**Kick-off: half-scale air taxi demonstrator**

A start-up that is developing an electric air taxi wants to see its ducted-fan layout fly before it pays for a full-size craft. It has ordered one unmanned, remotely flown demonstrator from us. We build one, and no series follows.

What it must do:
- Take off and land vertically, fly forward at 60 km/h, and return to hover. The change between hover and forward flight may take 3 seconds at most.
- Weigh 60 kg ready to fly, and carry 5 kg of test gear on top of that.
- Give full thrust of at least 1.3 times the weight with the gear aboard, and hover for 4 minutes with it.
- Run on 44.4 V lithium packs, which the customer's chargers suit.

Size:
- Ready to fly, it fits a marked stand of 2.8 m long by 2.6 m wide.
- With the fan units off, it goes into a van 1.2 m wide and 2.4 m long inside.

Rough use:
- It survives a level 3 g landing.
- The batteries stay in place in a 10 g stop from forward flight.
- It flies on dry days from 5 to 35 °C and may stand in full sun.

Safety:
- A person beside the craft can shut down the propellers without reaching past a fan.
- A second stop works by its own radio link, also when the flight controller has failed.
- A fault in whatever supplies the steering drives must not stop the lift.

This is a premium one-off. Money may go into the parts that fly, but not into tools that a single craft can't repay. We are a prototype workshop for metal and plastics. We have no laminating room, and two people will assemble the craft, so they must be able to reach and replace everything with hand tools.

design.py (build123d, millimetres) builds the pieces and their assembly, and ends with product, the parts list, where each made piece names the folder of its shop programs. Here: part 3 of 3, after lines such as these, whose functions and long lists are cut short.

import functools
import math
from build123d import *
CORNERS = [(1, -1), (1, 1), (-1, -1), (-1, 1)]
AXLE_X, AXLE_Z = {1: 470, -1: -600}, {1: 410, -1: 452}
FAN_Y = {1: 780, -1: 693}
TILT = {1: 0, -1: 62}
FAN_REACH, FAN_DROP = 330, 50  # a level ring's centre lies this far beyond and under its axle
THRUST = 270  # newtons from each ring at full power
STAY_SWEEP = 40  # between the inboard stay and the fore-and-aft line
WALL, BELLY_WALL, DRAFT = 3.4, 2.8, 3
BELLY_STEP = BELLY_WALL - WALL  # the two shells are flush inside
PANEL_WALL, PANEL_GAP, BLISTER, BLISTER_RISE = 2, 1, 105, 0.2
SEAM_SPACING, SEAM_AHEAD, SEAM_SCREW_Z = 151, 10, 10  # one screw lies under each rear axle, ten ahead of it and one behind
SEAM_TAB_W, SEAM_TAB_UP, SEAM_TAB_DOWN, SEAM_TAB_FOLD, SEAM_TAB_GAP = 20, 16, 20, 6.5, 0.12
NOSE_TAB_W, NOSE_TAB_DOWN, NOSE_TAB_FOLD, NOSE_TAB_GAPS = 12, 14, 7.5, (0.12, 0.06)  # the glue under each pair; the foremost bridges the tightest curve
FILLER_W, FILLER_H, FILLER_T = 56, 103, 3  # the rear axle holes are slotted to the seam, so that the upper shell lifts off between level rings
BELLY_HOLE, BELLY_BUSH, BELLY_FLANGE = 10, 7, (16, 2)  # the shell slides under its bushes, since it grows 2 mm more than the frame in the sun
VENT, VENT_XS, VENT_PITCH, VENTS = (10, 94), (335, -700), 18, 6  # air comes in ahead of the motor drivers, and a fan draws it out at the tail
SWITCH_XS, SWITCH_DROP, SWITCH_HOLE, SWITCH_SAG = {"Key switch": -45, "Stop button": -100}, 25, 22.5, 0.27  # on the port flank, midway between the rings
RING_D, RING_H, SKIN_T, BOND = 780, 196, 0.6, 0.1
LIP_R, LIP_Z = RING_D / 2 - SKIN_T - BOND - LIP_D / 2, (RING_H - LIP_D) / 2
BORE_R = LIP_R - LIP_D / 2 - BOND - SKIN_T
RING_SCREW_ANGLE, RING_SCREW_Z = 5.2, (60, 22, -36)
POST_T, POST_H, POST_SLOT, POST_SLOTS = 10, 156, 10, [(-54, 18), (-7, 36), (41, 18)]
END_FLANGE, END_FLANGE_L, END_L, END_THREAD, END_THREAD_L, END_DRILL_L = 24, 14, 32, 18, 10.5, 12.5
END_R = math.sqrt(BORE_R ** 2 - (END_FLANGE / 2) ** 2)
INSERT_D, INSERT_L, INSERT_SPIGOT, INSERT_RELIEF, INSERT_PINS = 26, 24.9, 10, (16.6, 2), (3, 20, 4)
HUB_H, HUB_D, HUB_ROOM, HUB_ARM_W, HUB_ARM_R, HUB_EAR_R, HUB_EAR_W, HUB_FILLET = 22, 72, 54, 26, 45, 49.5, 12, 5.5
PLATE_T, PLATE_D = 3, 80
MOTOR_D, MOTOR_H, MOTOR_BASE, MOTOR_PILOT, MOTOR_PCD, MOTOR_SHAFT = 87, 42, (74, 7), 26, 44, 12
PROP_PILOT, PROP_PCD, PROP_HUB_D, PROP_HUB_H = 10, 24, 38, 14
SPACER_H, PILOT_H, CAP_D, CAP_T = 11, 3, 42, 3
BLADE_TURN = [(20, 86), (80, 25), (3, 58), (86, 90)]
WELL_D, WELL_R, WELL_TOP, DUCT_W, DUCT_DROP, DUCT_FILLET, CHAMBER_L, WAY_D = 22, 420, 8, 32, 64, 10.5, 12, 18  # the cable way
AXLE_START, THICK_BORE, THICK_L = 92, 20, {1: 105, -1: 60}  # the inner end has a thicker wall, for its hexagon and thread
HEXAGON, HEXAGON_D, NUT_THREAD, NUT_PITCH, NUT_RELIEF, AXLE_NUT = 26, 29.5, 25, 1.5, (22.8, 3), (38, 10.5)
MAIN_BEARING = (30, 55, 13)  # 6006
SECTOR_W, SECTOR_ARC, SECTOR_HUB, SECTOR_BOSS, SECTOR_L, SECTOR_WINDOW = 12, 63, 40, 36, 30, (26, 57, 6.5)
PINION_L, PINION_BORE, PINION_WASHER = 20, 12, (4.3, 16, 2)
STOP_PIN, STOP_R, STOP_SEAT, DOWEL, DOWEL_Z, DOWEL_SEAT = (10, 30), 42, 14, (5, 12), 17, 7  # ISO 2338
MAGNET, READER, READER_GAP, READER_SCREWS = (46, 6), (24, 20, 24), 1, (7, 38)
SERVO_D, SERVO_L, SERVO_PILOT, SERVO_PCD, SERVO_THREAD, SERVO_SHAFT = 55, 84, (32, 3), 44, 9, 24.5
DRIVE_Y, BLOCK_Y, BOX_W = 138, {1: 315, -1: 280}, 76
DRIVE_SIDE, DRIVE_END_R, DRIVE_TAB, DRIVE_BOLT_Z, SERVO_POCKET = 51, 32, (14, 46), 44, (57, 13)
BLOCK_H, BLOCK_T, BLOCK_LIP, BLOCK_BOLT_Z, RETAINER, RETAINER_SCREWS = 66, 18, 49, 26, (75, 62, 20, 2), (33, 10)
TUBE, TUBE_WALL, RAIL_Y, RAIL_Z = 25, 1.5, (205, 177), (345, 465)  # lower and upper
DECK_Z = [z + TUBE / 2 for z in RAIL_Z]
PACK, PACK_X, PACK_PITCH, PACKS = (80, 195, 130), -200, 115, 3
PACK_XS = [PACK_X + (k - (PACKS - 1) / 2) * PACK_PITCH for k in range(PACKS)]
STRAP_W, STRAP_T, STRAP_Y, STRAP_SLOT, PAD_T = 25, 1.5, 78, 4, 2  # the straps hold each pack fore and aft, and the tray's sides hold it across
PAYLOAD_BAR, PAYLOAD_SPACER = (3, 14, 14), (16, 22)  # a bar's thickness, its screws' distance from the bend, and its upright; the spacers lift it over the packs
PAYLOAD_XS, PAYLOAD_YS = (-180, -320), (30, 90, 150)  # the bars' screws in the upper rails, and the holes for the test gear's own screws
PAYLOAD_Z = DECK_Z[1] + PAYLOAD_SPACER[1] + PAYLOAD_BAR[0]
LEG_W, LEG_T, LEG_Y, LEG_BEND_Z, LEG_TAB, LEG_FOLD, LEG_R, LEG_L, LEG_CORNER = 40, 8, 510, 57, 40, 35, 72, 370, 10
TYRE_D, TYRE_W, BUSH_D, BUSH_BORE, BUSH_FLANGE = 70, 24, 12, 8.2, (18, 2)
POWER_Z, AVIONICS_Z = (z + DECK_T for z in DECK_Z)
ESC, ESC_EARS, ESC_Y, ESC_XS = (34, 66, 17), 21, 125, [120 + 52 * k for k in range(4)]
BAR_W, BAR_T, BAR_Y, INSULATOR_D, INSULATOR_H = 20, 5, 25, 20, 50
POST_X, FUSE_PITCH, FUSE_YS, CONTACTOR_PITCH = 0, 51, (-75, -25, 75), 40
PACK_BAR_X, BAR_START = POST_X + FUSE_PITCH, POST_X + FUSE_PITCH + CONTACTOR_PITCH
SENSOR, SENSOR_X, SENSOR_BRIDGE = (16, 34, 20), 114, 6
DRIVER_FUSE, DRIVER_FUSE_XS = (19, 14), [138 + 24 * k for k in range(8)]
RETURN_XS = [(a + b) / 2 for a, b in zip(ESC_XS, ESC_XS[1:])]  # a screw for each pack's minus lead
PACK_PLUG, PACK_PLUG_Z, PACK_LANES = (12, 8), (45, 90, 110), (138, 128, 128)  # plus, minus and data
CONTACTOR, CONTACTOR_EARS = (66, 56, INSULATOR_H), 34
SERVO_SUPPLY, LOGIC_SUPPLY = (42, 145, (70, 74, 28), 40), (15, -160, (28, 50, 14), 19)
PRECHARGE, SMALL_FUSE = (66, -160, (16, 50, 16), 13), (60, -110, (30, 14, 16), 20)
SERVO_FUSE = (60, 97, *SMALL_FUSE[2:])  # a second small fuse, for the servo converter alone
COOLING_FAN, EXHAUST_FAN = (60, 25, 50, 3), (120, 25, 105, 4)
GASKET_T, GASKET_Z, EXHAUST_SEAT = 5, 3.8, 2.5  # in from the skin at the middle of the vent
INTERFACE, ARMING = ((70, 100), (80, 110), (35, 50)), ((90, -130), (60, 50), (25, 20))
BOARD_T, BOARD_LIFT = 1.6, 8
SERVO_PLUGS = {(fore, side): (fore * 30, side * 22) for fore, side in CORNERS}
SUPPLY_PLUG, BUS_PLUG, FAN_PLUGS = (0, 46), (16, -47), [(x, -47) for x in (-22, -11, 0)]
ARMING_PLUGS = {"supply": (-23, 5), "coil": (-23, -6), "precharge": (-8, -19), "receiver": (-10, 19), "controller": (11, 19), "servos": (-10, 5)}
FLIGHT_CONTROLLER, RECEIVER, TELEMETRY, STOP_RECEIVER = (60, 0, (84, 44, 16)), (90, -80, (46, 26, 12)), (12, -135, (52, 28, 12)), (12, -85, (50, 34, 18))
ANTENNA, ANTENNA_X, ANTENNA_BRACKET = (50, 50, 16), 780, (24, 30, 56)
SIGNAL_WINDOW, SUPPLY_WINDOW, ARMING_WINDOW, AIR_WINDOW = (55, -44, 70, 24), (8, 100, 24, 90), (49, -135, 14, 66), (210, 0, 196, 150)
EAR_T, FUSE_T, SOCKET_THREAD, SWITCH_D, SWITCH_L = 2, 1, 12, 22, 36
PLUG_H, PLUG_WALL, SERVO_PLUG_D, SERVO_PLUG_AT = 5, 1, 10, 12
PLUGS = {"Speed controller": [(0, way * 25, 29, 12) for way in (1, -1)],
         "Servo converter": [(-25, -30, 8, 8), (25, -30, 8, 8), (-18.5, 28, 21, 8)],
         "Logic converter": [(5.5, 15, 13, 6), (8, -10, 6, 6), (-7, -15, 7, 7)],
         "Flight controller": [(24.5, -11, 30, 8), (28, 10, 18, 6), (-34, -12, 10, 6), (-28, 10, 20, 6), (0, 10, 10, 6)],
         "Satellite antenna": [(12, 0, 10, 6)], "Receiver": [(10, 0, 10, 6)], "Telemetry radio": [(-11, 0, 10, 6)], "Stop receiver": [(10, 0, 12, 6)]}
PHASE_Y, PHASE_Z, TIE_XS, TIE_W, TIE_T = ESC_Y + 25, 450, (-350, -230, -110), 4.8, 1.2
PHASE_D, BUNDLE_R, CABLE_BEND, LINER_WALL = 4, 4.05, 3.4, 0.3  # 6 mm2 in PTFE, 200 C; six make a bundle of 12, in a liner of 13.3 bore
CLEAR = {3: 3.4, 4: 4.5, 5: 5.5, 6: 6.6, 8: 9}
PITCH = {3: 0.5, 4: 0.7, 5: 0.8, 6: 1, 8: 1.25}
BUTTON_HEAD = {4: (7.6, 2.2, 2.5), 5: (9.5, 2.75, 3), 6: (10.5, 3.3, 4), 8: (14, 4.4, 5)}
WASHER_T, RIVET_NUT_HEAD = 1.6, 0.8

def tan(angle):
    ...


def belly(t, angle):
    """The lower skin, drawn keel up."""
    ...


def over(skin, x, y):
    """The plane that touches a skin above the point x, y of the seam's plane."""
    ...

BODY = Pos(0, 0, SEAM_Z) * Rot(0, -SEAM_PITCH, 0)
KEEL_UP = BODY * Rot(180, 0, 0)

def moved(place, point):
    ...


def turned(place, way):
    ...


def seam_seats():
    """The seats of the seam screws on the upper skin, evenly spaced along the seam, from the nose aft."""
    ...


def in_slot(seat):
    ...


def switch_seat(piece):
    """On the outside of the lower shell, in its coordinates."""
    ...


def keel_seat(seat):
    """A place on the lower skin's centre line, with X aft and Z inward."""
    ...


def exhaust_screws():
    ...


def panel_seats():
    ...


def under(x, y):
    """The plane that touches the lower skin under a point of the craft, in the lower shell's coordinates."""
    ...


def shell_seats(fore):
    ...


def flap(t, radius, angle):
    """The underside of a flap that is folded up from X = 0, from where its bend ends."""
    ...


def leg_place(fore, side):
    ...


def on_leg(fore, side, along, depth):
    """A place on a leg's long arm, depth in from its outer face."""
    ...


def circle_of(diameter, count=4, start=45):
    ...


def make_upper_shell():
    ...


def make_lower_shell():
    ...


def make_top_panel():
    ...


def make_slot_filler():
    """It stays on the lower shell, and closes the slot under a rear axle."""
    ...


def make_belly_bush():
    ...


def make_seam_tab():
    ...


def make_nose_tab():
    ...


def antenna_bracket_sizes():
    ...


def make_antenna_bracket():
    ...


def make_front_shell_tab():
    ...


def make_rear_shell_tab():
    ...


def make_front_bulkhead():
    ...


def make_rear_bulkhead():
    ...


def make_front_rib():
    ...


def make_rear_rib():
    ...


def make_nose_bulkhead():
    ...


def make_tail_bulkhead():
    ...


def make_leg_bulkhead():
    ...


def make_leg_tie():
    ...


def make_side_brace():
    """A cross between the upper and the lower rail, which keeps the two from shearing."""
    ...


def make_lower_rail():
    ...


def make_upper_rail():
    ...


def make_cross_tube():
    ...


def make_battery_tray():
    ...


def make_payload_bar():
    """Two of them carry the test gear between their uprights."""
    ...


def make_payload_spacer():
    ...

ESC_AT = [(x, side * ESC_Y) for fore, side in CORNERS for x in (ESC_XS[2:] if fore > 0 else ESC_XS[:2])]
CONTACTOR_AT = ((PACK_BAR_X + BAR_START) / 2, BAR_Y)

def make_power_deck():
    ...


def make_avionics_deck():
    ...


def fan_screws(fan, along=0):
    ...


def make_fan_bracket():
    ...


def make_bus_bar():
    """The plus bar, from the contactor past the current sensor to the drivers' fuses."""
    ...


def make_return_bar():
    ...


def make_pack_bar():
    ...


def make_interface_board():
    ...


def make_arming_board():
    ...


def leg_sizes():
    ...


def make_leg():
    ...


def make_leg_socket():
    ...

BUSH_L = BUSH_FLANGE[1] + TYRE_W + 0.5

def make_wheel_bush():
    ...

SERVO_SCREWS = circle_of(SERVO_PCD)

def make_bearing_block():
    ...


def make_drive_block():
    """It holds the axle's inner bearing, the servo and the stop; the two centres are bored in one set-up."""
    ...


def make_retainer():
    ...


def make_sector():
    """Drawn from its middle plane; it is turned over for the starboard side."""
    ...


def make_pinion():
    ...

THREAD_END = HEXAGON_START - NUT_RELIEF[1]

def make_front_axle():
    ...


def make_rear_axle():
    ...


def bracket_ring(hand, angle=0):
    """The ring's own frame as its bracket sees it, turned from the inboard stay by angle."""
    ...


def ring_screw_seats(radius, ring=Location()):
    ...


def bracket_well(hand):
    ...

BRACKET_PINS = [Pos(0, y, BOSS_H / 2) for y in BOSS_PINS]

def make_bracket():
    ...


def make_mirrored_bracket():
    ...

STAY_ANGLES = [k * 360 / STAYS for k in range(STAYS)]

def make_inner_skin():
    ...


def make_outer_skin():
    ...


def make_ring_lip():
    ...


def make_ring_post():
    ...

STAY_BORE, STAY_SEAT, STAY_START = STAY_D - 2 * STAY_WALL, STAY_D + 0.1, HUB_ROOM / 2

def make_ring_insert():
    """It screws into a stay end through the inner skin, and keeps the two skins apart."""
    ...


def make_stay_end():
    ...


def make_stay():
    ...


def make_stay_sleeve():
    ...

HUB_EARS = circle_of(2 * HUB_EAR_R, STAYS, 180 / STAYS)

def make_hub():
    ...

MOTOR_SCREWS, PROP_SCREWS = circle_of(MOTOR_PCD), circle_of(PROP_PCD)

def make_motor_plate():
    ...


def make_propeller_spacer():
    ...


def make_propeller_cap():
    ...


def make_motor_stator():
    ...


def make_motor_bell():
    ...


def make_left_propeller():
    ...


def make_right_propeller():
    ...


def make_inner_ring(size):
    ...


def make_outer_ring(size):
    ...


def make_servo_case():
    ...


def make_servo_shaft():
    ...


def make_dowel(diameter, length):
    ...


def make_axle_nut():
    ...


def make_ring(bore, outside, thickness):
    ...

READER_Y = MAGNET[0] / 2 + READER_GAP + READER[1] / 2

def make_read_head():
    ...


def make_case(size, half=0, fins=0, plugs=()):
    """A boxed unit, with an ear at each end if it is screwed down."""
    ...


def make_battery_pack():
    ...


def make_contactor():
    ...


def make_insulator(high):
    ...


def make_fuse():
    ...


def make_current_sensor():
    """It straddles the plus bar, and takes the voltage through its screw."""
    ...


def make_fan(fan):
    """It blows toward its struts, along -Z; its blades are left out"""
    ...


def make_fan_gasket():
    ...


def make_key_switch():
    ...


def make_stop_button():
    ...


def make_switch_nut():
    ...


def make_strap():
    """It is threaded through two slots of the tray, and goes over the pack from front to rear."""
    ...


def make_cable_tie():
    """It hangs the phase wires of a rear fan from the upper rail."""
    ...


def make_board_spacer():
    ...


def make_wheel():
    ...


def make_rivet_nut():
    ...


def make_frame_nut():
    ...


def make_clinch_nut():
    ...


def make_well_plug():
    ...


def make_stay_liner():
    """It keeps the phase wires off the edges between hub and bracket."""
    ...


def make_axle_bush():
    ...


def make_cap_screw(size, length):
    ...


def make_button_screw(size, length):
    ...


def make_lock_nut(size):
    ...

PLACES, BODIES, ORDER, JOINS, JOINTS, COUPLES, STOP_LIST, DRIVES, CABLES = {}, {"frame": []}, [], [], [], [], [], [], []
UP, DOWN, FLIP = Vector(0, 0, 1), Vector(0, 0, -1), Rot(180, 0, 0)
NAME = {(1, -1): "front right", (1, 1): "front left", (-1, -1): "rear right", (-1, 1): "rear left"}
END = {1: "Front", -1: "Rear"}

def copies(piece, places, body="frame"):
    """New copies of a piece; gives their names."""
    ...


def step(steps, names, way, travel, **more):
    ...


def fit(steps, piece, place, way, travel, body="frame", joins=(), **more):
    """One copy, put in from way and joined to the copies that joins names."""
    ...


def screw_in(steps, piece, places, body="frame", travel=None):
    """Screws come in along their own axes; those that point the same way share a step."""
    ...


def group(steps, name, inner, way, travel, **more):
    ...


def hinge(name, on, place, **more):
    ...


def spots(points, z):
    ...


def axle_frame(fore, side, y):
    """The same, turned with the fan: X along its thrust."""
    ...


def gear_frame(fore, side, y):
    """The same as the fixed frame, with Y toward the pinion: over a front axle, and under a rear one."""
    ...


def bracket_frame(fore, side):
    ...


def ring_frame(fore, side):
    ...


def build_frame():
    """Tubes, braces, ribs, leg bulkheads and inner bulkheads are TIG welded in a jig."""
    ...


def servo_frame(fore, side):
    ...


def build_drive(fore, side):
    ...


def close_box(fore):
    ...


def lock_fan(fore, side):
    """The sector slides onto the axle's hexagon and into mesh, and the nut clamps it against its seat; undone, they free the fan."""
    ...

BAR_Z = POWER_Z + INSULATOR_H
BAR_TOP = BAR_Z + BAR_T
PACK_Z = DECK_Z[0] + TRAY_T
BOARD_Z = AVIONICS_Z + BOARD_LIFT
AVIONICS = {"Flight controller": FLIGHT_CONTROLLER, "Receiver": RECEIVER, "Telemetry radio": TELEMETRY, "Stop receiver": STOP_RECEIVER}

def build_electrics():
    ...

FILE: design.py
def build_belly():
    steps = []
    shell = fit(steps, "Lower shell", KEEL_UP, DOWN, 0)
    for k, seat in enumerate(seam_seats()):
        piece, glue = ("Nose tab", NOSE_TAB_GAPS[k // 2]) if k // 2 < len(NOSE_TAB_GAPS) else ("Seam tab", SEAM_TAB_GAP)
        inside = seat.offset(-WALL - glue)
        place = BODY * Plane(inside.origin + seat.x_dir * SEAM_SCREW_Z, x_dir=seat.x_dir, z_dir=-seat.z_dir).location
        tab = fit(steps, piece, place, turned(place, UP), 20, joins=[(shell, "glue")])
        if in_slot(seat):
            down = seat.z_dir.cross(Vector(1, 0, 0))
            filler = BODY * Plane(inside.origin, x_dir=down * -down.Z, z_dir=seat.z_dir).location
            fit(steps, "Slot filler", filler, turned(filler, UP), 20, joins=[(tab, "glue")])
            screw_in(steps, "Seam screw M4x8", [filler * Pos(0, 0, FILLER_T)])
    for piece in SWITCH_XS:
        seat = KEEL_UP * switch_seat(piece).location
        fit(steps, piece, seat, turned(seat, UP), SWITCH_L + 5)
        fit(steps, "Switch nut", seat * FLIP * Pos(0, 0, BELLY_WALL + SWITCH_SAG), turned(seat, DOWN), SWITCH_L + 5)
    vent = KEEL_UP * keel_seat(over(belly, VENT_XS[1], 0)) * Pos(0, 0, GASKET_Z)
    fit(steps, "Fan gasket", vent, turned(vent, UP), 20)
    fit(steps, "Exhaust fan", vent * Pos(0, 0, GASKET_T), turned(vent, UP), 30)
    screw_in(steps, "Button screw M4x40", [KEEL_UP * seat for seat in exhaust_screws()])
    screw_in(steps, "Lock nut M4", [vent * spot for spot in spots(fan_screws(EXHAUST_FAN), GASKET_T + EXHAUST_FAN[1])], travel=12)
    _, t, radius, fold, _, (foot, _), (shelf, _) = antenna_bracket_sizes()
    place = KEEL_UP * keel_seat(under(ANTENNA_X, 0)) * Pos(foot / 2, 0, WALL + SEAM_TAB_GAP)
    shelf_name = fit(steps, "Antenna bracket", place, turned(place, UP), 20, joins=[(shell, "glue")])
    fit(steps, "Satellite antenna", place * flap(t, radius, fold).location * Pos(shelf - ANTENNA[0] / 2, 0, t), UP, 30, joins=[(shelf_name, "glue")])
    group(ORDER, "belly", steps, turned(BODY, DOWN), 350)
    for seat in shell_seats(1) + shell_seats(-1):
        bush = KEEL_UP * seat.offset(BELLY_STEP).location
        fit(ORDER, "Belly bush", bush, turned(bush, UP), 10)
        screw_in(ORDER, "Belly screw M4x10", [bush * Pos(0, 0, BELLY_FLANGE[1])])
    for fore, side in CORNERS:
        leg, outboard, body = leg_place(fore, side), Vector(0, side, 0), f"{NAME[fore, side]} wheel"
        fit(ORDER, "Leg", leg, turned(on_leg(fore, side, 0, 0), (-1, 0, 0)), 260)
        screw_in(ORDER, "Cap screw M6x20", [on_leg(fore, side, along, 0) * FLIP for along, *_ in leg_sizes()[-1][1]])
        bush = leg * Pos(TYRE_D / 2 - LEG_BEND_Z, 0, 0) * FLIP
        fit(ORDER, "Wheel bush", bush, outboard, 10)
        fit(ORDER, "Wheel", bush * Pos(0, 0, (BUSH_L + BUSH_FLANGE[1] - TYRE_W) / 2), outboard, 30, body)
        fit(ORDER, "Washer M8", bush * Pos(0, 0, BUSH_L), outboard, 10)
        screw_in(ORDER, "Button screw M8x50", [bush * Pos(0, 0, BUSH_L + WASHER_T)])
        fit(ORDER, "Washer M8", bush * FLIP * Pos(0, 0, LEG_T), -outboard, 18)
        fit(ORDER, "Lock nut M8", bush * FLIP * Pos(0, 0, LEG_T + WASHER_T), -outboard, 18)
        hinge(body, "frame", bush * Pos(0, 0, BUSH_L / 2))


MOTOR_Z = HUB_H / 2 + PLATE_T
PROP_Z = MOTOR_H + SPACER_H + PROP_HUB_H / 2


def build_rotor(steps, fore, side, level):
    """The upper motor of a fan (level 1) or the lower (-1), with its propeller, which turns against the other in its ring and against its two neighbours on the same level."""
    name, fan, ring = f"{NAME[fore, side]} {'upper' if level > 0 else 'lower'} rotor", f"{NAME[fore, side]} tilt", ring_frame(fore, side)
    seat = ring * (Pos() if level > 0 else FLIP) * Pos(0, 0, MOTOR_Z)
    stopped = BLADE_TURN[CORNERS.index((fore, side))][level < 0] - (180 + side * 90 - fore * side * (90 - STAY_SWEEP))
    rotor, out, inner = seat * Rot(0, 0, level * stopped), turned(seat, UP), []
    fit(inner, "Motor plate", seat * Pos(0, 0, -PLATE_T), out, 0, fan)
    motor = copies("Motor stator", [seat], fan) + copies("Motor bell", [rotor], name)
    step(inner, motor, out, 10)
    screw_in(inner, "Button screw M4x8", [seat * spot * FLIP for spot in spots(MOTOR_SCREWS, -PLATE_T)], fan)
    group(steps, name, inner, out, 100)
    screw_in(steps, "Cap screw M4x12", [seat * spot for spot in spots(HUB_EARS, 0)], fan)
    fit(steps, "Propeller spacer", rotor * Pos(0, 0, MOTOR_H), out, 60, name)
    fit(steps, "Left propeller" if level * fore * side < 0 else "Right propeller", rotor * Pos(0, 0, PROP_Z) * (Pos() if level > 0 else FLIP), out, 60, name)
    fit(steps, "Propeller cap", rotor * Pos(0, 0, PROP_Z + PROP_HUB_H / 2), out, 30, name)
    screw_in(steps, "Cap screw M4x35", [rotor * spot for spot in spots(PROP_SCREWS, PROP_Z + PROP_HUB_H / 2 + CAP_T)], name)
    JOINTS.append({"name": name, "type": "hinge", "on": fan, "moves": name, "at": moved(seat, (0, 0, MOTOR_H / 2)), "axis": turned(ring, UP)})
    DRIVES.append({"joint": name, "by": motor, "rated": 5.4, "peak": 7, "speed": 27000})  # hover asks 4.2 N m at 3550 rpm, 4.5 with the payload; full thrust 6.8 at 4500


def build_fan(fore, side):
    corner, steps, ring, base = NAME[fore, side], [], ring_frame(fore, side), bracket_frame(fore, side)
    fan, up, outboard = f"{corner} tilt", turned(ring, UP), Vector(0, side, 0)
    stays = [ring * Rot(0, 0, angle) * Rot(0, 90, 0) for angle in STAY_ANGLES]
    hub = fit(steps, "Hub", ring, up, 0, fan)
    for stay in stays:
        out = turned(stay, UP)
        sleeve = fit(steps, "Stay sleeve", stay * Pos(0, 0, STAY_START), out, 30, fan, [(hub, "glue")])
        tube = fit(steps, "Stay", stay * Pos(0, 0, STAY_START), out, 50, fan, [(sleeve, "glue")])
        fit(steps, "Stay end", stay * Pos(0, 0, END_R) * FLIP, out, 30, fan, [(tube, "glue")])
    inner = fit(steps, "Inner skin", ring, up, 110, fan)
    inserts = [fit(steps, "Ring insert", stay * Pos(0, 0, BORE_R + SKIN_T), turned(stay, UP), 20, fan) for stay in stays]
    posts = [ring * Rot(0, 0, way * RING_SCREW_ANGLE) * Pos(LIP_R, POST_T / 2, 0) * Rot(90, 0, 0) for way in (1, -1)]
    posts = [fit(steps, "Ring post", post, turned(post, (1, 0, 0)), 30, fan, [(inner, "glue")]) for post in posts]
    lips = [fit(steps, "Ring lip", ring * Pos(0, 0, way * LIP_Z), up * way, 30, fan, [(inner, "glue")]) for way in (1, -1)]
    fit(steps, "Outer skin", ring, up, RING_H, fan, [(other, "glue") for other in lips + inserts + posts])
    fit(steps, "Stay liner", stays[0], turned(ring, (1, 0, 0)), 400, fan, [(inserts[0], "glue")])
    bracket_name = fit(steps, "Bracket" if fore == side else "Mirrored bracket", base, turned(ring, (1, 0, 0)), 30, fan)
    screw_in(steps, "Ring screw M5x35", [seat * FLIP for seat in ring_screw_seats(math.sqrt(BORE_R ** 2 - BUTTON_HEAD[5][0] ** 2 / 4), ring)], fan, 120)
    fit(steps, "Well plug", base * bracket_well(fore * side), -up, 10, fan, [(bracket_name, "glue")])
    axle_name = fit(steps, f"{END[fore]} axle", axle_frame(fore, side, AXLE_START), -outboard, 60, fan, [(bracket_name, "glue")])
    fit(steps, "Axle bush", axle_frame(fore, side, AXLE_START), -outboard, 10, fan, [(axle_name, "glue")])
    screw_in(steps, "Button screw M6x8", [base * pin for pin in BRACKET_PINS], fan)
    for level in (1, -1):
        build_rotor(steps, fore, side, level)
    group(ORDER, f"{corner} fan", steps, outboard, 450)
    lock_fan(fore, side)


def build_back():
    steps = []
    shell = fit(steps, "Upper shell", BODY, UP, 0)
    for seat in panel_seats():
        nut = BODY * seat.offset((PANEL_GAP - RIVET_NUT_HEAD) / 2).location
        fit(steps, "Rivet nut M4", nut, turned(nut, UP), 15, joins=[(shell, "crimp")])
    group(ORDER, "back", steps, turned(BODY, UP), 350)
    screw_in(ORDER, "Seam screw M4x8", [BODY * seat.location for seat in seam_seats() if not in_slot(seat)])


def load_and_close():
    """The front pack goes in first, and slides forward under the rim of the hatch."""
    for rail, side in zip(("Upper rail-1", "Upper rail-2"), (1, -1)):
        ties = copies("Cable tie", [Pos(x, side * RAIL_Y[1], RAIL_Z[1]) * Rot(0, 0, 90 - side * 90) for x in TIE_XS])
        ORDER.append({"put": ties, "in_place": "tied"})
        JOINS.extend([tie, rail, "tie"] for tie in ties)
    for x, post in reversed(list(zip(PACK_XS, FUSE_YS))):
        pack, = copies("Battery pack", [Pos(x, 0, PACK_Z + PAD_T) * Rot(0, 0, 180 * (post > 0))])
        ORDER.append({"put": [pack], "path": [[0, 0, 8], [-PACK_PITCH, 0, 0], [0, 0, 400]] if x > PACK_X else [[0, 0, 400]]})
        straps = copies("Battery strap", [Pos(x, way * STRAP_Y, PACK_Z) for way in (1, -1)])
        ORDER.append({"put": straps, "in_place": "tied"})
        JOINS.extend([strap, other, "tie"] for strap in straps for other in (pack, "Battery tray-1"))  # cinched through a buckle onto hook and loop
    for x, way in zip(PAYLOAD_XS, (1, -1)):
        steps, ends = [], [(x, side * RAIL_Y[1]) for side in (1, -1)]
        bar = fit(steps, "Payload bar", Pos(x + way * PAYLOAD_BAR[1], 0, PAYLOAD_Z - PAYLOAD_BAR[0]) * Rot(0, 0, 90 - way * 90), UP, 0)
        for spot in spots(ends, DECK_Z[1]):
            fit(steps, "Payload spacer", spot, DOWN, 10, joins=[(bar, "glue")])
        group(ORDER, f"payload bar {way}", steps, UP, 400)
        screw_in(ORDER, "Cap screw M4x35", spots(ends, PAYLOAD_Z))
    fit(ORDER, "Top panel", BODY, turned(BODY, UP), 120)
    screw_in(ORDER, "Button screw M4x10", [BODY * seat.offset(PANEL_GAP + PANEL_WALL + BOND).location for seat in panel_seats()])


def lay_out():
    build_frame()
    for fore in (1, -1):
        for side in (-1, 1):
            build_drive(fore, side)
        close_box(fore)
    build_electrics()
    build_belly()
    for corner in CORNERS[:2]:
        build_fan(*corner)
    build_back()
    for corner in CORNERS[2:]:
        build_fan(*corner)
    load_and_close()


def placed(piece, shape):
    return [place * shape for place in PLACES[piece]]


# ---- Cables
# Their ring lugs and plugs are left out, as are the bullet plugs that part the phase wires in each hub and at the inner end of each axle
RED, BLACK, GREY = "red rubber", "black rubber", "grey plastic"
ESC_TOP, LUG_Z, OVER_DECK = POWER_Z + ESC[2], BAR_TOP + 3, BOARD_Z + 24


def lead(d, finish, *corners, bodies=()):
    """A cable in straights and bends, through its corners; the first of them may lie on bodies that move."""
    points, on = [Vector(corner) for corner in corners], [*bodies, *["frame"] * len(corners)]
    ways = [(b - a).normalized() for a, b in zip(points, points[1:])]
    through = [[on[0], points[0], ways[0]]]
    for body, point, before, after in zip(on[1:], points[1:], ways, ways[1:]):
        reach = CABLE_BEND * d * tan(before.get_angle(after) / 2)
        through += [[body, point - before * reach, before], [body, point + after * reach, after]] if reach > 0.5 else [[body, point, after]]
    CABLES.append({"d": d, "finish": finish, "through": through + [[on[len(points) - 1], points[-1], ways[-1]]]})


def hop(d, finish, start, end, z, *via):
    """A cable that leaves one terminal upright, runs level at z, and comes upright to the other."""
    lead(d, finish, start, *[(x, y, z) for x, y, *_ in (start, *via, end)], end)


def riser(d, finish, low, z, window, high, lift=0):
    """A cable from a terminal of the power deck, level at z, up through a window, and down onto a terminal of the avionics deck."""
    lead(d, finish, low, (*low[:2], z), (*window, z), (*window, OVER_DECK + lift), (*high[:2], OVER_DECK + lift), high)


def alongside(line, start):
    """The corners of a wire that keeps its place in a bundle."""
    ways, corners = [(b - a).normalized() for a, b in zip(line, line[1:])], [start]
    for point, before, after in zip(line[1:], ways, ways[1:] + ways[-1:]):
        corners.append(corners[-1] + before * ((point - corners[-1]).dot(before + after) / before.dot(before + after)))
    return corners


def wire_fan(fore, side):
    """Six phase wires; the length of the axle takes their twist."""
    ring, base, x, z = ring_frame(fore, side), bracket_frame(fore, side), AXLE_X[fore], AXLE_Z[fore]
    well = moved(bracket_ring(fore * side), (WELL_R, 0, FAN_DROP))
    line = [moved(ring, (HUB_ROOM / 4, 0, 0)), moved(ring, (WELL_R + 1, 0, 0)), moved(base, (0.75 * well.X, well.Y, 0)), Vector(x, side * 40, z)]
    line += [Vector(365, side * 40, PHASE_Z), Vector(345, side * PHASE_Y, PHASE_Z), Vector(305, side * PHASE_Y, PHASE_Z)] if fore > 0 else \
        [Vector(-490, side * 70, z), Vector(-390, side * PHASE_Y, PHASE_Z), Vector(0, side * PHASE_Y, PHASE_Z)]
    for k, (across, up) in enumerate(circle_of(2 * BUNDLE_R, 6, 30)):
        corners = alongside(line, moved(ring, (HUB_ROOM / 4, across, up)))[:-1]
        driver = ESC_AT[2 * CORNERS.index((fore, side)) + k // 3][0] + 9 * (k % 3 - 1)
        y = alongside(line, corners[0])[-1]
        motor = moved(ring, (-4, 1.5 * across, math.copysign(MOTOR_Z - 2, up)))
        lead(PHASE_D, "black plastic", motor, *corners, (driver, y.Y, y.Z), (driver, y.Y, ESC_TOP), bodies=[f"{NAME[fore, side]} tilt"] * 4)


def on_top(unit, x=0, y=0):
    return (unit[0] + x, unit[1] + y, (POWER_Z if len(unit) > 3 else AVIONICS_Z) + unit[2][2])


def on_board(board, plug, x=0, y=0):
    return (board[0][0] + plug[0] + x, board[0][1] + plug[1] + y, BOARD_Z + BOARD_T)


def wire_servo(fore, side):
    """Supply and CAN pair from the interface board, and the encoder's lead round the drive block."""
    servo, plug = servo_frame(fore, side), on_board(INTERFACE, SERVO_PLUGS[fore, side])
    socket = lambda way, out: [moved(servo, (0, way * SERVO_PLUG_AT, SERVO_L + z)) for z in (out, -PLUG_H)]
    lane, high = socket(1, 22)[0].Y, OVER_DECK + 16 + 4 * side
    run = [(380, lane, high)] if fore > 0 else [(-60, lane, high), (-500, lane, 420), (AXLE_X[fore], lane, 420)]
    lead(5, GREY, plug, (*plug[:2], high), *run, *socket(1, 22))
    at = lambda x, up, y: moved(gear_frame(fore, side, y), (x, up, 0))
    head, clear = DRIVE_Y - BLOCK_T / 2 - READER[2], -DRIVE_TAB[1] - 10
    lead(3, GREY, at(0, -READER_Y, head), at(0, -READER_Y, head - 14), at(0, clear, head - 14), at(0, clear, 170), at(26, -30, 230), at(26, 35, 230), *socket(-1, 12))


def wire_drivers():
    for k, (x, y) in enumerate(ESC_AT):
        side = 1 if y > 0 else -1
        inner, fuse = y - side * 25, DRIVER_FUSE_XS[2 * ESC_XS.index(x) + (side < 0)]
        hop(4.5, RED, (fuse, BAR_Y, BAR_TOP + DRIVER_FUSE[1] + 5), (x + 10, inner, ESC_TOP), 458)
        if side < 0:
            lead(4.5, BLACK, (x, -BAR_Y - 4.25, LUG_Z), (x, inner, LUG_Z), (x, inner, ESC_TOP))
        else:
            hop(4.5, BLACK, (x, -BAR_Y, BAR_TOP + 5), (x, inner, ESC_TOP), 442)
        pin = (SIGNAL_WINDOW[0] - 28 + 5 * k, SIGNAL_WINDOW[1])
        lead(2, GREY, (x - 10, inner, ESC_TOP), (x - 10, inner, 467), (*pin, 467), (*pin, AVIONICS_Z + 10), (pin[0], -FLIGHT_CONTROLLER[2][1] / 2, AVIONICS_Z + 10))


def wire_packs():
    plus_z, minus_z, data_z = (PACK_Z + PAD_T + z for z in PACK_PLUG_Z)
    for k, (x, post, lane, screw) in enumerate(zip(PACK_XS, FUSE_YS, PACK_LANES, (RETURN_XS[1], RETURN_XS[0], RETURN_XS[2]))):
        side = 1 if post > 0 else -1
        leave = lambda z: [(x, side * PACK[1] / 2, z), (x, side * lane, z)]
        tail = [(-34, -lane, plus_z), (-34, post, plus_z), (POST_X - 5, post, LUG_Z)] if k == 1 else [(POST_X, side * lane, plus_z), (POST_X, post + side * 5, LUG_Z)]
        lead(7, RED, *leave(plus_z), *tail)
        lead(7, BLACK, *leave(minus_z), (screw, side * lane, minus_z), (screw, -BAR_Y, minus_z), (screw, -BAR_Y, BAR_TOP + 5))
        socket = on_top(FLIGHT_CONTROLLER, -34 + 6 * k, 10)
        lead(3, GREY, *leave(data_z), (-38, side * lane, data_z), (-30, side * 40, OVER_DECK + 4 * k), (*socket[:2], OVER_DECK + 4 * k), socket)


def wire_switches():
    terminal = lambda piece, x, y=0: [moved(KEEL_UP, switch_seat(piece).from_local_coords((x, y, -SWITCH_L - out))) for out in (35, 0)]
    fuse, logic, arming = on_top(SMALL_FUSE, -8), on_top(LOGIC_SUPPLY, 2, 15), on_board(ARMING, ARMING_PLUGS["supply"], 0, 2.5)
    hop(3, RED, (PACK_BAR_X, FUSE_YS[0], BAR_TOP + 7), on_top(SMALL_FUSE, 8), 436)
    lead(3, RED, fuse, (*fuse[:2], 394), (-18, fuse[1], 394), (-18, 300, 394), *terminal("Key switch", 5))
    lead(2.5, RED, logic, (*logic[:2], 397), (-24, logic[1], 397), (-24, 300, 397), *terminal("Key switch", -5, 2))
    lead(3, RED, *reversed(terminal("Key switch", -5, -2)), *terminal("Stop button", 5))
    # From the button under the frame to starboard, and from there over the rails to the arming board.
    lead(2, RED, *reversed(terminal("Stop button", -5)), (-80, 250, 322), (-80, -250, 322), (arming[0], -300, OVER_DECK + 5), (*arming[:2], OVER_DECK + 5), arming)
    hop(3, RED, (PACK_BAR_X, FUSE_YS[-1], BAR_TOP + 7), on_top(SERVO_FUSE, -8), 436)
    hop(3, RED, on_top(SERVO_FUSE, 8), on_top(SERVO_SUPPLY, -22, -30), 404)
    hop(3, BLACK, (BAR_START + 2, -BAR_Y, BAR_TOP + 6), on_top(SERVO_SUPPLY, 25, -30), 434)
    hop(2.5, BLACK, (BAR_START - 2, -BAR_Y, BAR_TOP + 6), on_top(LOGIC_SUPPLY, 9, 15), 431)


def wire_arming():
    plug, window = lambda name, y=0: on_board(ARMING, ARMING_PLUGS[name], 0, y), lambda y: (ARMING_WINDOW[0], ARMING_WINDOW[1] + y)
    riser(2, GREY, on_top(SERVO_SUPPLY, -27, -30), 438, window(27), plug("servos"))
    riser(2, BLACK, (BAR_START, -BAR_Y - 2, BAR_TOP + 6), 441, window(22), plug("supply", -2.5))
    riser(2.5, GREY, (CONTACTOR_AT[0], BAR_Y - 20, BAR_Z - 4), 444, window(16), plug("coil"))
    riser(2, RED, on_top(PRECHARGE, 0, -22), 420, window(-27), plug("precharge"))
    hop(2, RED, on_top(PRECHARGE, 0, 22), (BAR_START, BAR_Y, BAR_TOP + 8), 430, (102, -40))
    hop(3, GREY, plug("receiver"), on_top(STOP_RECEIVER, 10), OVER_DECK + 6)
    hop(3, GREY, plug("controller"), on_top(FLIGHT_CONTROLLER, 36, -11), OVER_DECK + 6)


def wire_avionics():
    for finish, x, y, pole, lift in ((RED, -12, 12, -2.5, 0), (BLACK, -25, 40, 2.5, 5)):
        riser(3.5, finish, on_top(SERVO_SUPPLY, x, 28), 424, (SUPPLY_WINDOW[0], SUPPLY_WINDOW[1] + y), on_board(INTERFACE, SUPPLY_PLUG, pole), lift)
    hop(3, GREY, on_board(INTERFACE, BUS_PLUG), on_top(FLIGHT_CONTROLLER, 24, 10), OVER_DECK)
    riser(3, GREY, on_top(LOGIC_SUPPLY, -7, -15), 426, (SIGNAL_WINDOW[0] + 22, SIGNAL_WINDOW[1]), on_top(FLIGHT_CONTROLLER, 17, -11))
    riser(2.5, GREY, (SENSOR_X, BAR_Y - 12, BAR_TOP + SENSOR_BRIDGE), 460, (SIGNAL_WINDOW[0] + 14, SIGNAL_WINDOW[1]), on_top(FLIGHT_CONTROLLER, 0, 10))
    for x, piece in ((27, "Receiver"), (-34, "Telemetry radio")):
        hop(2.5, GREY, on_top(FLIGHT_CONTROLLER, x, -12), on_top(AVIONICS[piece], *PLUGS[piece][0][:2]), OVER_DECK)
    socket, antenna = on_top(FLIGHT_CONTROLLER, 33, 10), moved(PLACES["Satellite antenna"][0], (*PLUGS["Satellite antenna"][0][:2], ANTENNA[2]))
    lead(2.5, GREY, socket, (*socket[:2], OVER_DECK), (140, 10, OVER_DECK), (360, 0, 462), (540, 0, 462), antenna + UP * 25, antenna)
    exhaust, *cooling = [on_board(INTERFACE, plug) for plug in FAN_PLUGS]
    for plug, fan in zip(cooling, PLACES["Cooling fan"]):
        edge = [moved(fan, (COOLING_FAN[0] / 2 + out, 0, COOLING_FAN[1] / 2)) for out in (40, 0)]
        lead(2.5, GREY, plug, (*plug[:2], OVER_DECK + 8), (135, plug[1] - 12, OVER_DECK + 8), *edge)
    edge = [moved(PLACES["Exhaust fan"][0], (-EXHAUST_FAN[0] / 2 - out, 0, EXHAUST_FAN[1] / 2)) for out in (40, 0)]
    down = (SUPPLY_WINDOW[0], SUPPLY_WINDOW[1] - 36)
    lead(2.5, GREY, exhaust, (*exhaust[:2], OVER_DECK), (*down, OVER_DECK), (*down, 432), (-30, 160, 432), (-450, 160, 400), *edge)


def wire_up():
    for corner in CORNERS:
        wire_fan(*corner)
        wire_servo(*corner)
    wire_drivers()
    wire_packs()
    wire_switches()
    wire_arming()
    wire_avionics()

# What the shop makes, by material and finish
MADE = {
    ("ABS", "white plastic"): ["Upper shell", "Lower shell", "Slot filler"],
    ("ABS", "black plastic"): ["Top panel"],
    ("aluminium 6061-T6", "aluminium"): ["Belly bush", "Front bulkhead", "Rear bulkhead", "Nose bulkhead", "Tail bulkhead", "Leg bulkhead", "Front rib", "Rear rib",
        "Leg tie", "Lower rail", "Upper rail", "Cross tube", "Side brace", "Leg socket", "Drive block", "Bearing block",
        "Ring post", "Ring insert", "Stay end", "Stay sleeve", "Hub", "Motor plate", "Propeller cap", "Payload spacer"],
    ("aluminium 5052-H32", "aluminium"): ["Seam tab", "Nose tab", "Front shell tab", "Rear shell tab", "Antenna bracket", "Battery tray", "Power deck", "Avionics deck",
        "Fan bracket", "Retainer", "Payload bar"],
    ("copper", "copper"): ["Bus bar", "Return bar", "Pack bar"],
    ("FR4", "green plastic"): ["Interface board", "Arming board"],
    ("aluminium 7075-T6", "white paint"): ["Leg"],
    ("stainless steel 303", "stainless steel"): ["Wheel bush"],
    ("alloy steel 42CrMo4", "steel"): ["Sector", "Front axle", "Rear axle"],
    ("case-hardening steel 16MnCr5", "steel"): ["Pinion"],
    ("aluminium 6061-T6", "white paint"): ["Bracket", "Mirrored bracket"],
    ("aluminium 5052-H32", "white paint"): ["Inner skin", "Outer skin"],
    ("aluminium 6063-T6", "white paint"): ["Ring lip"],
    ("aluminium 7075-T6", "black paint"): ["Stay"],
    ("aluminium 6061-T6", "black paint"): ["Propeller spacer"],
}


def thread(size, start, end, male=False, pitch=None):
    return {"male": male, "d": size, "pitch": pitch or PITCH[size], "from": start, "to": end}


def bought(name, finish, grams, material=None, threads=()):
    return {"bought": name, "finish": finish, "grams": grams, **({"material": material} if material else {}), **({"threads": threads} if threads else {})}


def insulator_threads(high):
    return [thread(6, (0, 0, 0), (0, 0, SOCKET_THREAD)), thread(6, (0, 0, high), (0, 0, high - SOCKET_THREAD))]


MOTOR = "outrunner motor 8024, 120 rpm/V, 44 V, 68 A and 95 A for a minute, on two ball bearings"
SERVO = "multi-turn CAN servo with planetary gearbox and power-off brake, 24 V 65 W, 10 N m at 40 rpm, 20 N m peak, keyed shaft 12 for 1.5 kN"
SWITCH_THREAD = [thread(SWITCH_D, (0, 0, 0), (0, 0, -SWITCH_L), True, 1)]
BOUGHT = {
    "Motor stator": bought(MOTOR, "black paint", 460, "aluminium", [thread(4, (x, y, 0), (x, y, MOTOR_BASE[1])) for x, y in MOTOR_SCREWS]),
    "Motor bell": bought(MOTOR, "black paint", 260, "aluminium", [thread(4, (x, y, MOTOR_H), (x, y, MOTOR_H - 10)) for x, y in PROP_SCREWS]),
    "Left propeller": bought("three-blade carbon propeller 28 x 10, anticlockwise", "black plastic", 140, "carbon fibre"),
    "Right propeller": bought("three-blade carbon propeller 28 x 10, clockwise", "black plastic", 140, "carbon fibre"),
    "Inner ring 6006": bought("sealed ball bearing 6006-2RS, 30 x 55 x 13", "steel", 45, "bearing steel 100Cr6"),
    "Outer ring 6006": bought("sealed ball bearing 6006-2RS, 30 x 55 x 13", "steel", 70, "bearing steel 100Cr6"),
    "Servo case": bought(SERVO, "black paint", 460, "aluminium", [thread(4, (x, y, 0), (x, y, SERVO_THREAD)) for x, y in SERVO_SCREWS]),
    "Servo shaft": bought(SERVO, "steel", 55, "steel", [thread(4, (0, 0, -SERVO_SHAFT), (0, 0, SERVO_THREAD - SERVO_SHAFT))]),
    "Pinion washer": bought("shaft end washer 4.3 x 16 x 2", "steel", 3, "steel"),
    "Axle nut": bought("self-locking slotted nut GUK M25x1.5", "zinc steel", 40, "steel", [thread(NUT_THREAD, (0, 0, 0), (0, 0, AXLE_NUT[1]), pitch=NUT_PITCH)]),
    "Stop pin": {"bought": "ISO2338 10x30"},
    "Dowel": {"bought": "ISO2338 5x12"},
    "Magnet ring": bought("magnet ring 36 x 46 x 6 for an absolute encoder", "black plastic", 14),
    "Read head": bought("read head of an absolute magnetic encoder, 5 V", "black plastic", 12),
    "Battery pack": bought("lithium polymer battery 12S, 44.4 V 16 Ah 25C, with protection board, thermistor, two 7 mm sockets and a data socket", "blue plastic", 3900),
    "Battery strap": bought("hook and loop strap 25 x 750", "black fabric", 12, "fabric"),
    "Speed controller": bought("brushless motor driver (ESC) 60 V 100 A", "black paint", 100, "aluminium"),
    "Contactor": bought("contactor 60 V 500 A, 900 A for a minute, coil 32 to 60 V with economiser, 2 W", "black plastic", 400, None,
                        [thread(8, (x, 0, CONTACTOR[2]), (x, 0, CONTACTOR[2] - SOCKET_THREAD)) for x in (CONTACTOR_PITCH / 2, -CONTACTOR_PITCH / 2)]),
    "Pack fuse": bought("bolt-down fuse 70 V 250 A", "black plastic", 14),
    "Driver fuse": bought("terminal fuse 58 V 100 A, with insulating bush for M5", "black plastic", 12),
    "Current sensor": bought("Hall current and voltage sensor for a 20 mm bar, 800 A, 5 V", "black plastic", 20),
    "Insulator": bought("bus bar insulator M6 x 50", "red plastic", 29, None, insulator_threads(INSULATOR_H)),
    "Terminal post": bought("insulated terminal post M6 x 55", "red plastic", 31, None, insulator_threads(INSULATOR_H + BAR_T)),
    "Servo converter": bought("DC-DC converter 48 V to 24 V 25 A, with enable input 12 to 60 V, 1 mA", "aluminium", 240, "aluminium"),
    "Logic converter": bought("DC-DC converter 48 V to 5 V 5 A", "black plastic", 28),
    "Precharge resistor": bought("resistor in aluminium case 22 ohm 50 W", "brass", 28, "aluminium"),
    "Small fuse": bought("blade fuse 58 V 20 A in holder", "black plastic", 12),
    "Key switch": bought("key switch 22 mm, 60 V 20 A", "chrome", 50, None, SWITCH_THREAD),
    "Stop button": bought("emergency stop button 22 mm, latching, 60 V 20 A", "red plastic", 45, None, SWITCH_THREAD),
    "Switch nut": bought("ring nut M22x1", "black plastic", 2, None, [thread(SWITCH_D, (0, 0, 0), (0, 0, 4), pitch=1)]),
    "Flight controller": bought("flight controller with inertial sensors and barometer, 5 V 2 W", "black plastic", 40),
    "Satellite antenna": bought("satellite receiver with antenna and compass, 5 V", "black plastic", 32),
    "Receiver": bought("radio control receiver 2.4 GHz, 5 V", "black plastic", 14),
    "Telemetry radio": bought("telemetry radio 868 MHz, 5 V", "black plastic", 22),
    "Stop receiver": bought("radio stop receiver 433 MHz, 12 to 60 V, with a 2 A relay that opens when the signal is lost", "black plastic", 28),
    "Cooling fan": bought("fan 60 x 25, 24 V 5 W, 65 m3/h", "black plastic", 60),
    "Exhaust fan": bought("fan 120 x 25, 24 V 9 W, 200 m3/h", "black plastic", 150),
    "Fan gasket": bought("foam gasket 5 mm for a 120 mm fan", "black foam", 3, "foam"),
    "Board spacer": bought("hexagon spacer M3 x 8, male and female", "brass", 1.5, "brass",
                           [thread(3, (0, 0, 0), (0, 0, -5), True), thread(3, (0, 0, BOARD_LIFT), (0, 0, BOARD_LIFT - 6))]),
    "Wheel": bought("wheel 70 x 24 with rubber tread, plain bore 12", "black plastic", 70, "PA6"),
    "Rivet nut M4": bought("rivet nut M4, flat head", "aluminium", 0.6, "aluminium", [thread(4, (0, 0, RIVET_NUT_HEAD), (0, 0, -10))]),
    "Frame nut M4": bought("rivet nut M4, countersunk head", "aluminium", 0.5, "aluminium", [thread(4, (0, 0, 0), (0, 0, -10))]),
    "Clinch nut M3": {"bought": "CLINCH M3"},
    "Well plug": bought("blanking plug for a 22 mm hole", "white plastic", 1, "PA6"),
    "Battery pad": bought("self-adhesive foam pad 80 x 195 x 2", "black foam", 4, "foam"),
    "Cable tie": bought("releasable cable tie 4.8 x 200", "black plastic", 1.2, "PA6"),
    "Stay liner": bought("polyimide cable sleeve 14 x 0.3, 250 C", "black plastic", 7),
    "Axle bush": bought("nylon cable bush for a 20 mm bore", "black plastic", 0.8, "PA6"),
    "Washer M8": {"bought": "ISO7089 M8"},
    "Lock nut M4": {"bought": "ISO10511 M4"},
    "Lock nut M8": {"bought": "ISO7040 M8"},
}
STANDARD = {"Cap": "ISO4762", "Button": "ISO7380", "Seam": "ISO7380", "Ring": "ISO7380", "Belly": "ISO7380"}
THREADS = {"Ring insert": [thread(END_THREAD, (0, 0, -INSERT_RELIEF[1]), (0, 0, -INSERT_SPIGOT), True, 1)], "Stay end": [thread(END_THREAD, (0, 0, 0), (0, 0, END_THREAD_L), pitch=1)],
           **{f"{end} axle": [thread(NUT_THREAD, (0, 0, THREAD_END), (0, 0, 0), True, NUT_PITCH)] for end in END.values()}}


def piece_list():
    made = {name: {"folder": name.lower().replace(" ", "_"), "material": material, "finish": finish, **({"threads": THREADS[name]} if name in THREADS else {})}
            for (material, finish), names in MADE.items() for name in names}
    screws = {name: {"bought": f"{STANDARD[name.split()[0]]} {name.split()[-1]}"} for name in PLACES if " screw " in name}
    for name in screws:
        if name.split()[0] in ("Seam", "Ring", "Belly"):
            screws[name]["finish"] = "white paint"
    return {**made, **BOUGHT, **screws}


def flight(front, rear, turns):
    move = {f"{NAME[fore, side]} tilt": (front if fore > 0 else rear) - TILT[fore] for fore, side in CORNERS}
    for fore, side in CORNERS:
        move |= {f"{NAME[fore, side]} {name} rotor": -level * fore * side * 360 * turns for name, level in (("upper", 1), ("lower", -1))}
    return move


if __name__ == "__main__":
    lay_out()
    wire_up()
    assembly = Compound(children=[
        *placed("Upper shell", make_upper_shell()),  # Upper shell
        *placed("Lower shell", make_lower_shell()),  # Lower shell
        *placed("Slot filler", make_slot_filler()),  # Slot filler
        *placed("Top panel", make_top_panel()),  # Top panel
        *placed("Belly bush", make_belly_bush()),  # Belly bush
        *placed("Seam tab", make_seam_tab()),  # Seam tab
        *placed("Nose tab", make_nose_tab()),  # Nose tab
        *placed("Antenna bracket", make_antenna_bracket()),  # Antenna bracket
        *placed("Front shell tab", make_front_shell_tab()),  # Front shell tab
        *placed("Rear shell tab", make_rear_shell_tab()),  # Rear shell tab
        *placed("Front bulkhead", make_front_bulkhead()),  # Front bulkhead
        *placed("Rear bulkhead", make_rear_bulkhead()),  # Rear bulkhead
        *placed("Nose bulkhead", make_nose_bulkhead()),  # Nose bulkhead
        *placed("Tail bulkhead", make_tail_bulkhead()),  # Tail bulkhead
        *placed("Leg bulkhead", make_leg_bulkhead()),  # Leg bulkhead
        *placed("Leg tie", make_leg_tie()),  # Leg tie
        *placed("Front rib", make_front_rib()),  # Front rib
        *placed("Rear rib", make_rear_rib()),  # Rear rib
        *placed("Lower rail", make_lower_rail()),  # Lower rail
        *placed("Upper rail", make_upper_rail()),  # Upper rail
        *placed("Cross tube", make_cross_tube()),  # Cross tube
        *placed("Side brace", make_side_brace()),  # Side brace
        *placed("Battery tray", make_battery_tray()),  # Battery tray
        *placed("Payload bar", make_payload_bar()),  # Payload bar
        *placed("Payload spacer", make_payload_spacer()),  # Payload spacer
        *placed("Power deck", make_power_deck()),  # Power deck
        *placed("Avionics deck", make_avionics_deck()),  # Avionics deck
        *placed("Fan bracket", make_fan_bracket()),  # Fan bracket
        *placed("Bus bar", make_bus_bar()),  # Bus bar
        *placed("Return bar", make_return_bar()),  # Return bar
        *placed("Pack bar", make_pack_bar()),  # Pack bar
        *placed("Interface board", make_interface_board()),  # Interface board
        *placed("Arming board", make_arming_board()),  # Arming board
        *placed("Leg", make_leg()),  # Leg
        *placed("Leg socket", make_leg_socket()),  # Leg socket
        *placed("Wheel bush", make_wheel_bush()),  # Wheel bush
        *placed("Bearing block", make_bearing_block()),  # Bearing block
        *placed("Drive block", make_drive_block()),  # Drive block
        *placed("Retainer", make_retainer()),  # Retainer
        *placed("Sector", make_sector()),  # Sector
        *placed("Pinion", make_pinion()),  # Pinion
        *placed("Front axle", make_front_axle()),  # Front axle
        *placed("Rear axle", make_rear_axle()),  # Rear axle
        *placed("Bracket", make_bracket()),  # Bracket
        *placed("Mirrored bracket", make_mirrored_bracket()),  # Mirrored bracket
        *placed("Inner skin", make_inner_skin()),  # Inner skin
        *placed("Outer skin", make_outer_skin()),  # Outer skin
        *placed("Ring lip", make_ring_lip()),  # Ring lip
        *placed("Ring post", make_ring_post()),  # Ring post
        *placed("Ring insert", make_ring_insert()),  # Ring insert
        *placed("Stay end", make_stay_end()),  # Stay end
        *placed("Stay", make_stay()),  # Stay
        *placed("Stay sleeve", make_stay_sleeve()),  # Stay sleeve
        *placed("Hub", make_hub()),  # Hub
        *placed("Motor plate", make_motor_plate()),  # Motor plate
        *placed("Propeller spacer", make_propeller_spacer()),  # Propeller spacer
        *placed("Propeller cap", make_propeller_cap()),  # Propeller cap
        *placed("Motor stator", make_motor_stator()),  # Motor stator
        *placed("Motor bell", make_motor_bell()),  # Motor bell
        *placed("Left propeller", make_left_propeller()),  # Left propeller
        *placed("Right propeller", make_right_propeller()),  # Right propeller
        *placed("Inner ring 6006", make_inner_ring(MAIN_BEARING)),  # Inner ring 6006
        *placed("Outer ring 6006", make_outer_ring(MAIN_BEARING)),  # Outer ring 6006
        *placed("Servo case", make_servo_case()),  # Servo case
        *placed("Servo shaft", make_servo_shaft()),  # Servo shaft
        *placed("Pinion washer", make_ring(*PINION_WASHER)),  # Pinion washer
        *placed("Axle nut", make_axle_nut()),  # Axle nut
        *placed("Stop pin", make_dowel(*STOP_PIN)),  # Stop pin
        *placed("Dowel", make_dowel(*DOWEL)),  # Dowel
        *placed("Magnet ring", make_ring(SECTOR_BOSS + BOND, *MAGNET)),  # Magnet ring
        *placed("Read head", make_read_head()),  # Read head
        *placed("Battery pack", make_battery_pack()),  # Battery pack
        *placed("Battery strap", make_strap()),  # Battery strap
        *placed("Speed controller", make_case(ESC, ESC_EARS, 8, PLUGS["Speed controller"])),  # Speed controller
        *placed("Contactor", make_contactor()),  # Contactor
        *placed("Pack fuse", make_fuse()),  # Pack fuse
        *placed("Driver fuse", make_ring(CLEAR[5], *DRIVER_FUSE)),  # Driver fuse
        *placed("Current sensor", make_current_sensor()),  # Current sensor
        *placed("Insulator", make_insulator(INSULATOR_H)),  # Insulator
        *placed("Terminal post", make_insulator(INSULATOR_H + BAR_T)),  # Terminal post
        *placed("Servo converter", make_case(*SERVO_SUPPLY[2:], 12, PLUGS["Servo converter"])),  # Servo converter
        *placed("Logic converter", make_case(*LOGIC_SUPPLY[2:], plugs=PLUGS["Logic converter"])),  # Logic converter
        *placed("Precharge resistor", make_case(*PRECHARGE[2:], fins=5)),  # Precharge resistor
        *placed("Small fuse", make_case(*SMALL_FUSE[2:])),  # Small fuse
        *placed("Key switch", make_key_switch()),  # Key switch
        *placed("Stop button", make_stop_button()),  # Stop button
        *placed("Switch nut", make_switch_nut()),  # Switch nut
        *placed("Flight controller", make_case(FLIGHT_CONTROLLER[2], plugs=PLUGS["Flight controller"])),  # Flight controller
        *placed("Satellite antenna", make_case(ANTENNA, plugs=PLUGS["Satellite antenna"])),  # Satellite antenna
        *placed("Receiver", make_case(RECEIVER[2], plugs=PLUGS["Receiver"])),  # Receiver
        *placed("Telemetry radio", make_case(TELEMETRY[2], plugs=PLUGS["Telemetry radio"])),  # Telemetry radio
        *placed("Stop receiver", make_case(STOP_RECEIVER[2], plugs=PLUGS["Stop receiver"])),  # Stop receiver
        *placed("Cooling fan", make_fan(COOLING_FAN)),  # Cooling fan
        *placed("Exhaust fan", make_fan(EXHAUST_FAN)),  # Exhaust fan
        *placed("Fan gasket", make_fan_gasket()),  # Fan gasket
        *placed("Battery pad", make_case((*PACK[:2], PAD_T))),  # Battery pad
        *placed("Cable tie", make_cable_tie()),  # Cable tie
        *placed("Stay liner", make_stay_liner()),  # Stay liner
        *placed("Axle bush", make_axle_bush()),  # Axle bush
        *placed("Board spacer", make_board_spacer()),  # Board spacer
        *placed("Wheel", make_wheel()),  # Wheel
        *placed("Rivet nut M4", make_rivet_nut()),  # Rivet nut M4
        *placed("Well plug", make_well_plug()),  # Well plug
        *placed("Washer M8", make_ring(8.4, 16, WASHER_T)),  # Washer M8
        *placed("Lock nut M4", make_lock_nut(4)),  # Lock nut M4
        *placed("Lock nut M8", make_lock_nut(8)),  # Lock nut M8
        *placed("Frame nut M4", make_frame_nut()),  # Frame nut M4
        *placed("Clinch nut M3", make_clinch_nut()),  # Clinch nut M3
        *placed("Belly screw M4x10", make_button_screw(4, 10)),  # Belly screw M4x10
        *placed("Button screw M4x8", make_button_screw(4, 8)),  # Button screw M4x8
        *placed("Button screw M4x10", make_button_screw(4, 10)),  # Button screw M4x10
        *placed("Button screw M4x12", make_button_screw(4, 12)),  # Button screw M4x12
        *placed("Button screw M4x40", make_button_screw(4, 40)),  # Button screw M4x40
        *placed("Button screw M6x8", make_button_screw(6, 8)),  # Button screw M6x8
        *placed("Button screw M8x50", make_button_screw(8, 50)),  # Button screw M8x50
        *placed("Cap screw M3x6", make_cap_screw(3, 6)),  # Cap screw M3x6
        *placed("Cap screw M3x10", make_cap_screw(3, 10)),  # Cap screw M3x10
        *placed("Cap screw M3x12", make_cap_screw(3, 12)),  # Cap screw M3x12
        *placed("Cap screw M3x30", make_cap_screw(3, 30)),  # Cap screw M3x30
        *placed("Cap screw M4x10", make_cap_screw(4, 10)),  # Cap screw M4x10
        *placed("Cap screw M4x12", make_cap_screw(4, 12)),  # Cap screw M4x12
        *placed("Cap screw M4x35", make_cap_screw(4, 35)),  # Cap screw M4x35
        *placed("Cap screw M5x6", make_cap_screw(5, 6)),  # Cap screw M5x6
        *placed("Cap screw M5x12", make_cap_screw(5, 12)),  # Cap screw M5x12
        *placed("Cap screw M5x16", make_cap_screw(5, 16)),  # Cap screw M5x16
        *placed("Cap screw M5x20", make_cap_screw(5, 20)),  # Cap screw M5x20
        *placed("Cap screw M6x10", make_cap_screw(6, 10)),  # Cap screw M6x10
        *placed("Cap screw M6x12", make_cap_screw(6, 12)),  # Cap screw M6x12
        *placed("Cap screw M6x16", make_cap_screw(6, 16)),  # Cap screw M6x16
        *placed("Cap screw M6x20", make_cap_screw(6, 20)),  # Cap screw M6x20
        *placed("Cap screw M8x16", make_cap_screw(8, 16)),  # Cap screw M8x16
        *placed("Ring screw M5x35", make_button_screw(5, 35)),  # Ring screw M5x35
        *placed("Seam screw M4x8", make_button_screw(4, 8)),  # Seam screw M4x8
    ])
    product = {
        "name": "Ducted-fan air taxi demonstrator",
        "yearly": 1,
        "pieces": piece_list(),
        "bodies": BODIES,
        "joins": JOINS,
        "joints": JOINTS,
        "stops": STOP_LIST,
        "couples": COUPLES,
        "drives": DRIVES,
        "tools": [{"on": f"Payload bar-{k + 1}", "at": (x, 0, PAYLOAD_Z), "payload_kg": 2.5} for k, x in enumerate(PAYLOAD_XS)],  # test gear, half on each bar
        # The front rings swing fully down only in the air.
        "balances": True,
        # Rails and what hangs on them:
        # 44.4 V, 330 A in hover (seven minutes), 370 A with the payload and 720 A at full thrust, at 85 per cent from pack to shaft: three packs on plugged
        #   16 mm2 leads, each through its 250 A fuse to the pack bar; the 500 A contactor joins that to the plus bar. Each of the eight 100 A motor drivers has
        #   a 100 A fuse, two 6 mm2 leads from the bars, a signal lead from the flight controller, and three 6 mm2 phase wires to its motor through the axle,
        #   the bracket and the inboard stay.
        # 44.4 V, 3 A: pack bar, small fuse, key switch, then the logic converter and the stop button. Key and button are worked from outside.
        #   Behind the button lies the arming board, whose inlet enables the servo converter through 10 kilohms; so the button cuts servos, contactor
        #   and precharge, and leaves the avionics on.
        # 44.4 V, 20 A: pack bar, a small fuse of its own, servo converter. A short there leaves the coil and the avionics on.
        # 44.4 V, 2 A: on the arming board, behind its inlet fuse and the relay of the stop receiver, which has a transmitter of its own and needs no flight controller.
        #   Two 3.3 V outputs of the flight controller work the board through its two solid-state relays.
        #   To arm, the flight controller charges the drivers for two seconds through a 1 A fuse, a transistor, a diode and the 22 ohm resistor; if the
        #   sensor then reads the pack's voltage, it switches the contactor's coil on and the precharge off. The diode lets nothing back from the plus bar.
        #   No two of the board's plugs are alike: supply XT30, coil JST VH, precharge Micro-Fit, stop receiver JST XH of three pins, flight controller JST XH of four,
        #   servo converter JST PH of two.
        # 24 V, 25 A: servo converter, interface board. The board fuses each servo (2.7 A rated, 5.5 A peak, on an 8 A fuse; one four-core lead with its CAN pair)
        #   and the three cooling fans (0.8 A): 23 A with all at peak. Each servo feeds and reads the encoder of its axle, and lifts its own brake.
        #   If this rail fails, the brakes hold the rings where they are and the propellers run on, but their drivers lose the cooling fans.
        # 5 V, 5 A: logic converter, flight controller, and from it the receiver, the telemetry radio, the satellite antenna and the current sensor.
        #   Each pack reports its cells and its temperature to the flight controller on a data lead.
        "cables": CABLES,
        "order": ORDER,
        "show": [{"move": flight(0, 0, 2), "seconds": 1.5}, {"move": flight(0, 0, 4), "seconds": 1, "steady": True},
                 {"move": flight(90, 90, 8), "seconds": 2}, {"move": flight(0, TILT[-1], 11), "seconds": 1.5}],
        "spec": {"grams": 60000, "volts": 44.4,
                 "loads": [{"on": f"Hub-{k + 1}", "newtons": THRUST, "way": turned(ring_frame(*corner), UP), "at": ring_frame(*corner).position} for k, corner in enumerate(CORNERS)]
                 + [{"on": f"Front axle-{k + 1}", "newtons": THRUST, "way": (1, 0, 0), "at": (AXLE_X[1], side * FAN_Y[1], AXLE_Z[1] - FAN_REACH)}  # tilted fully forward
                    for k, (_, side) in enumerate(CORNERS[:2])]},
    }
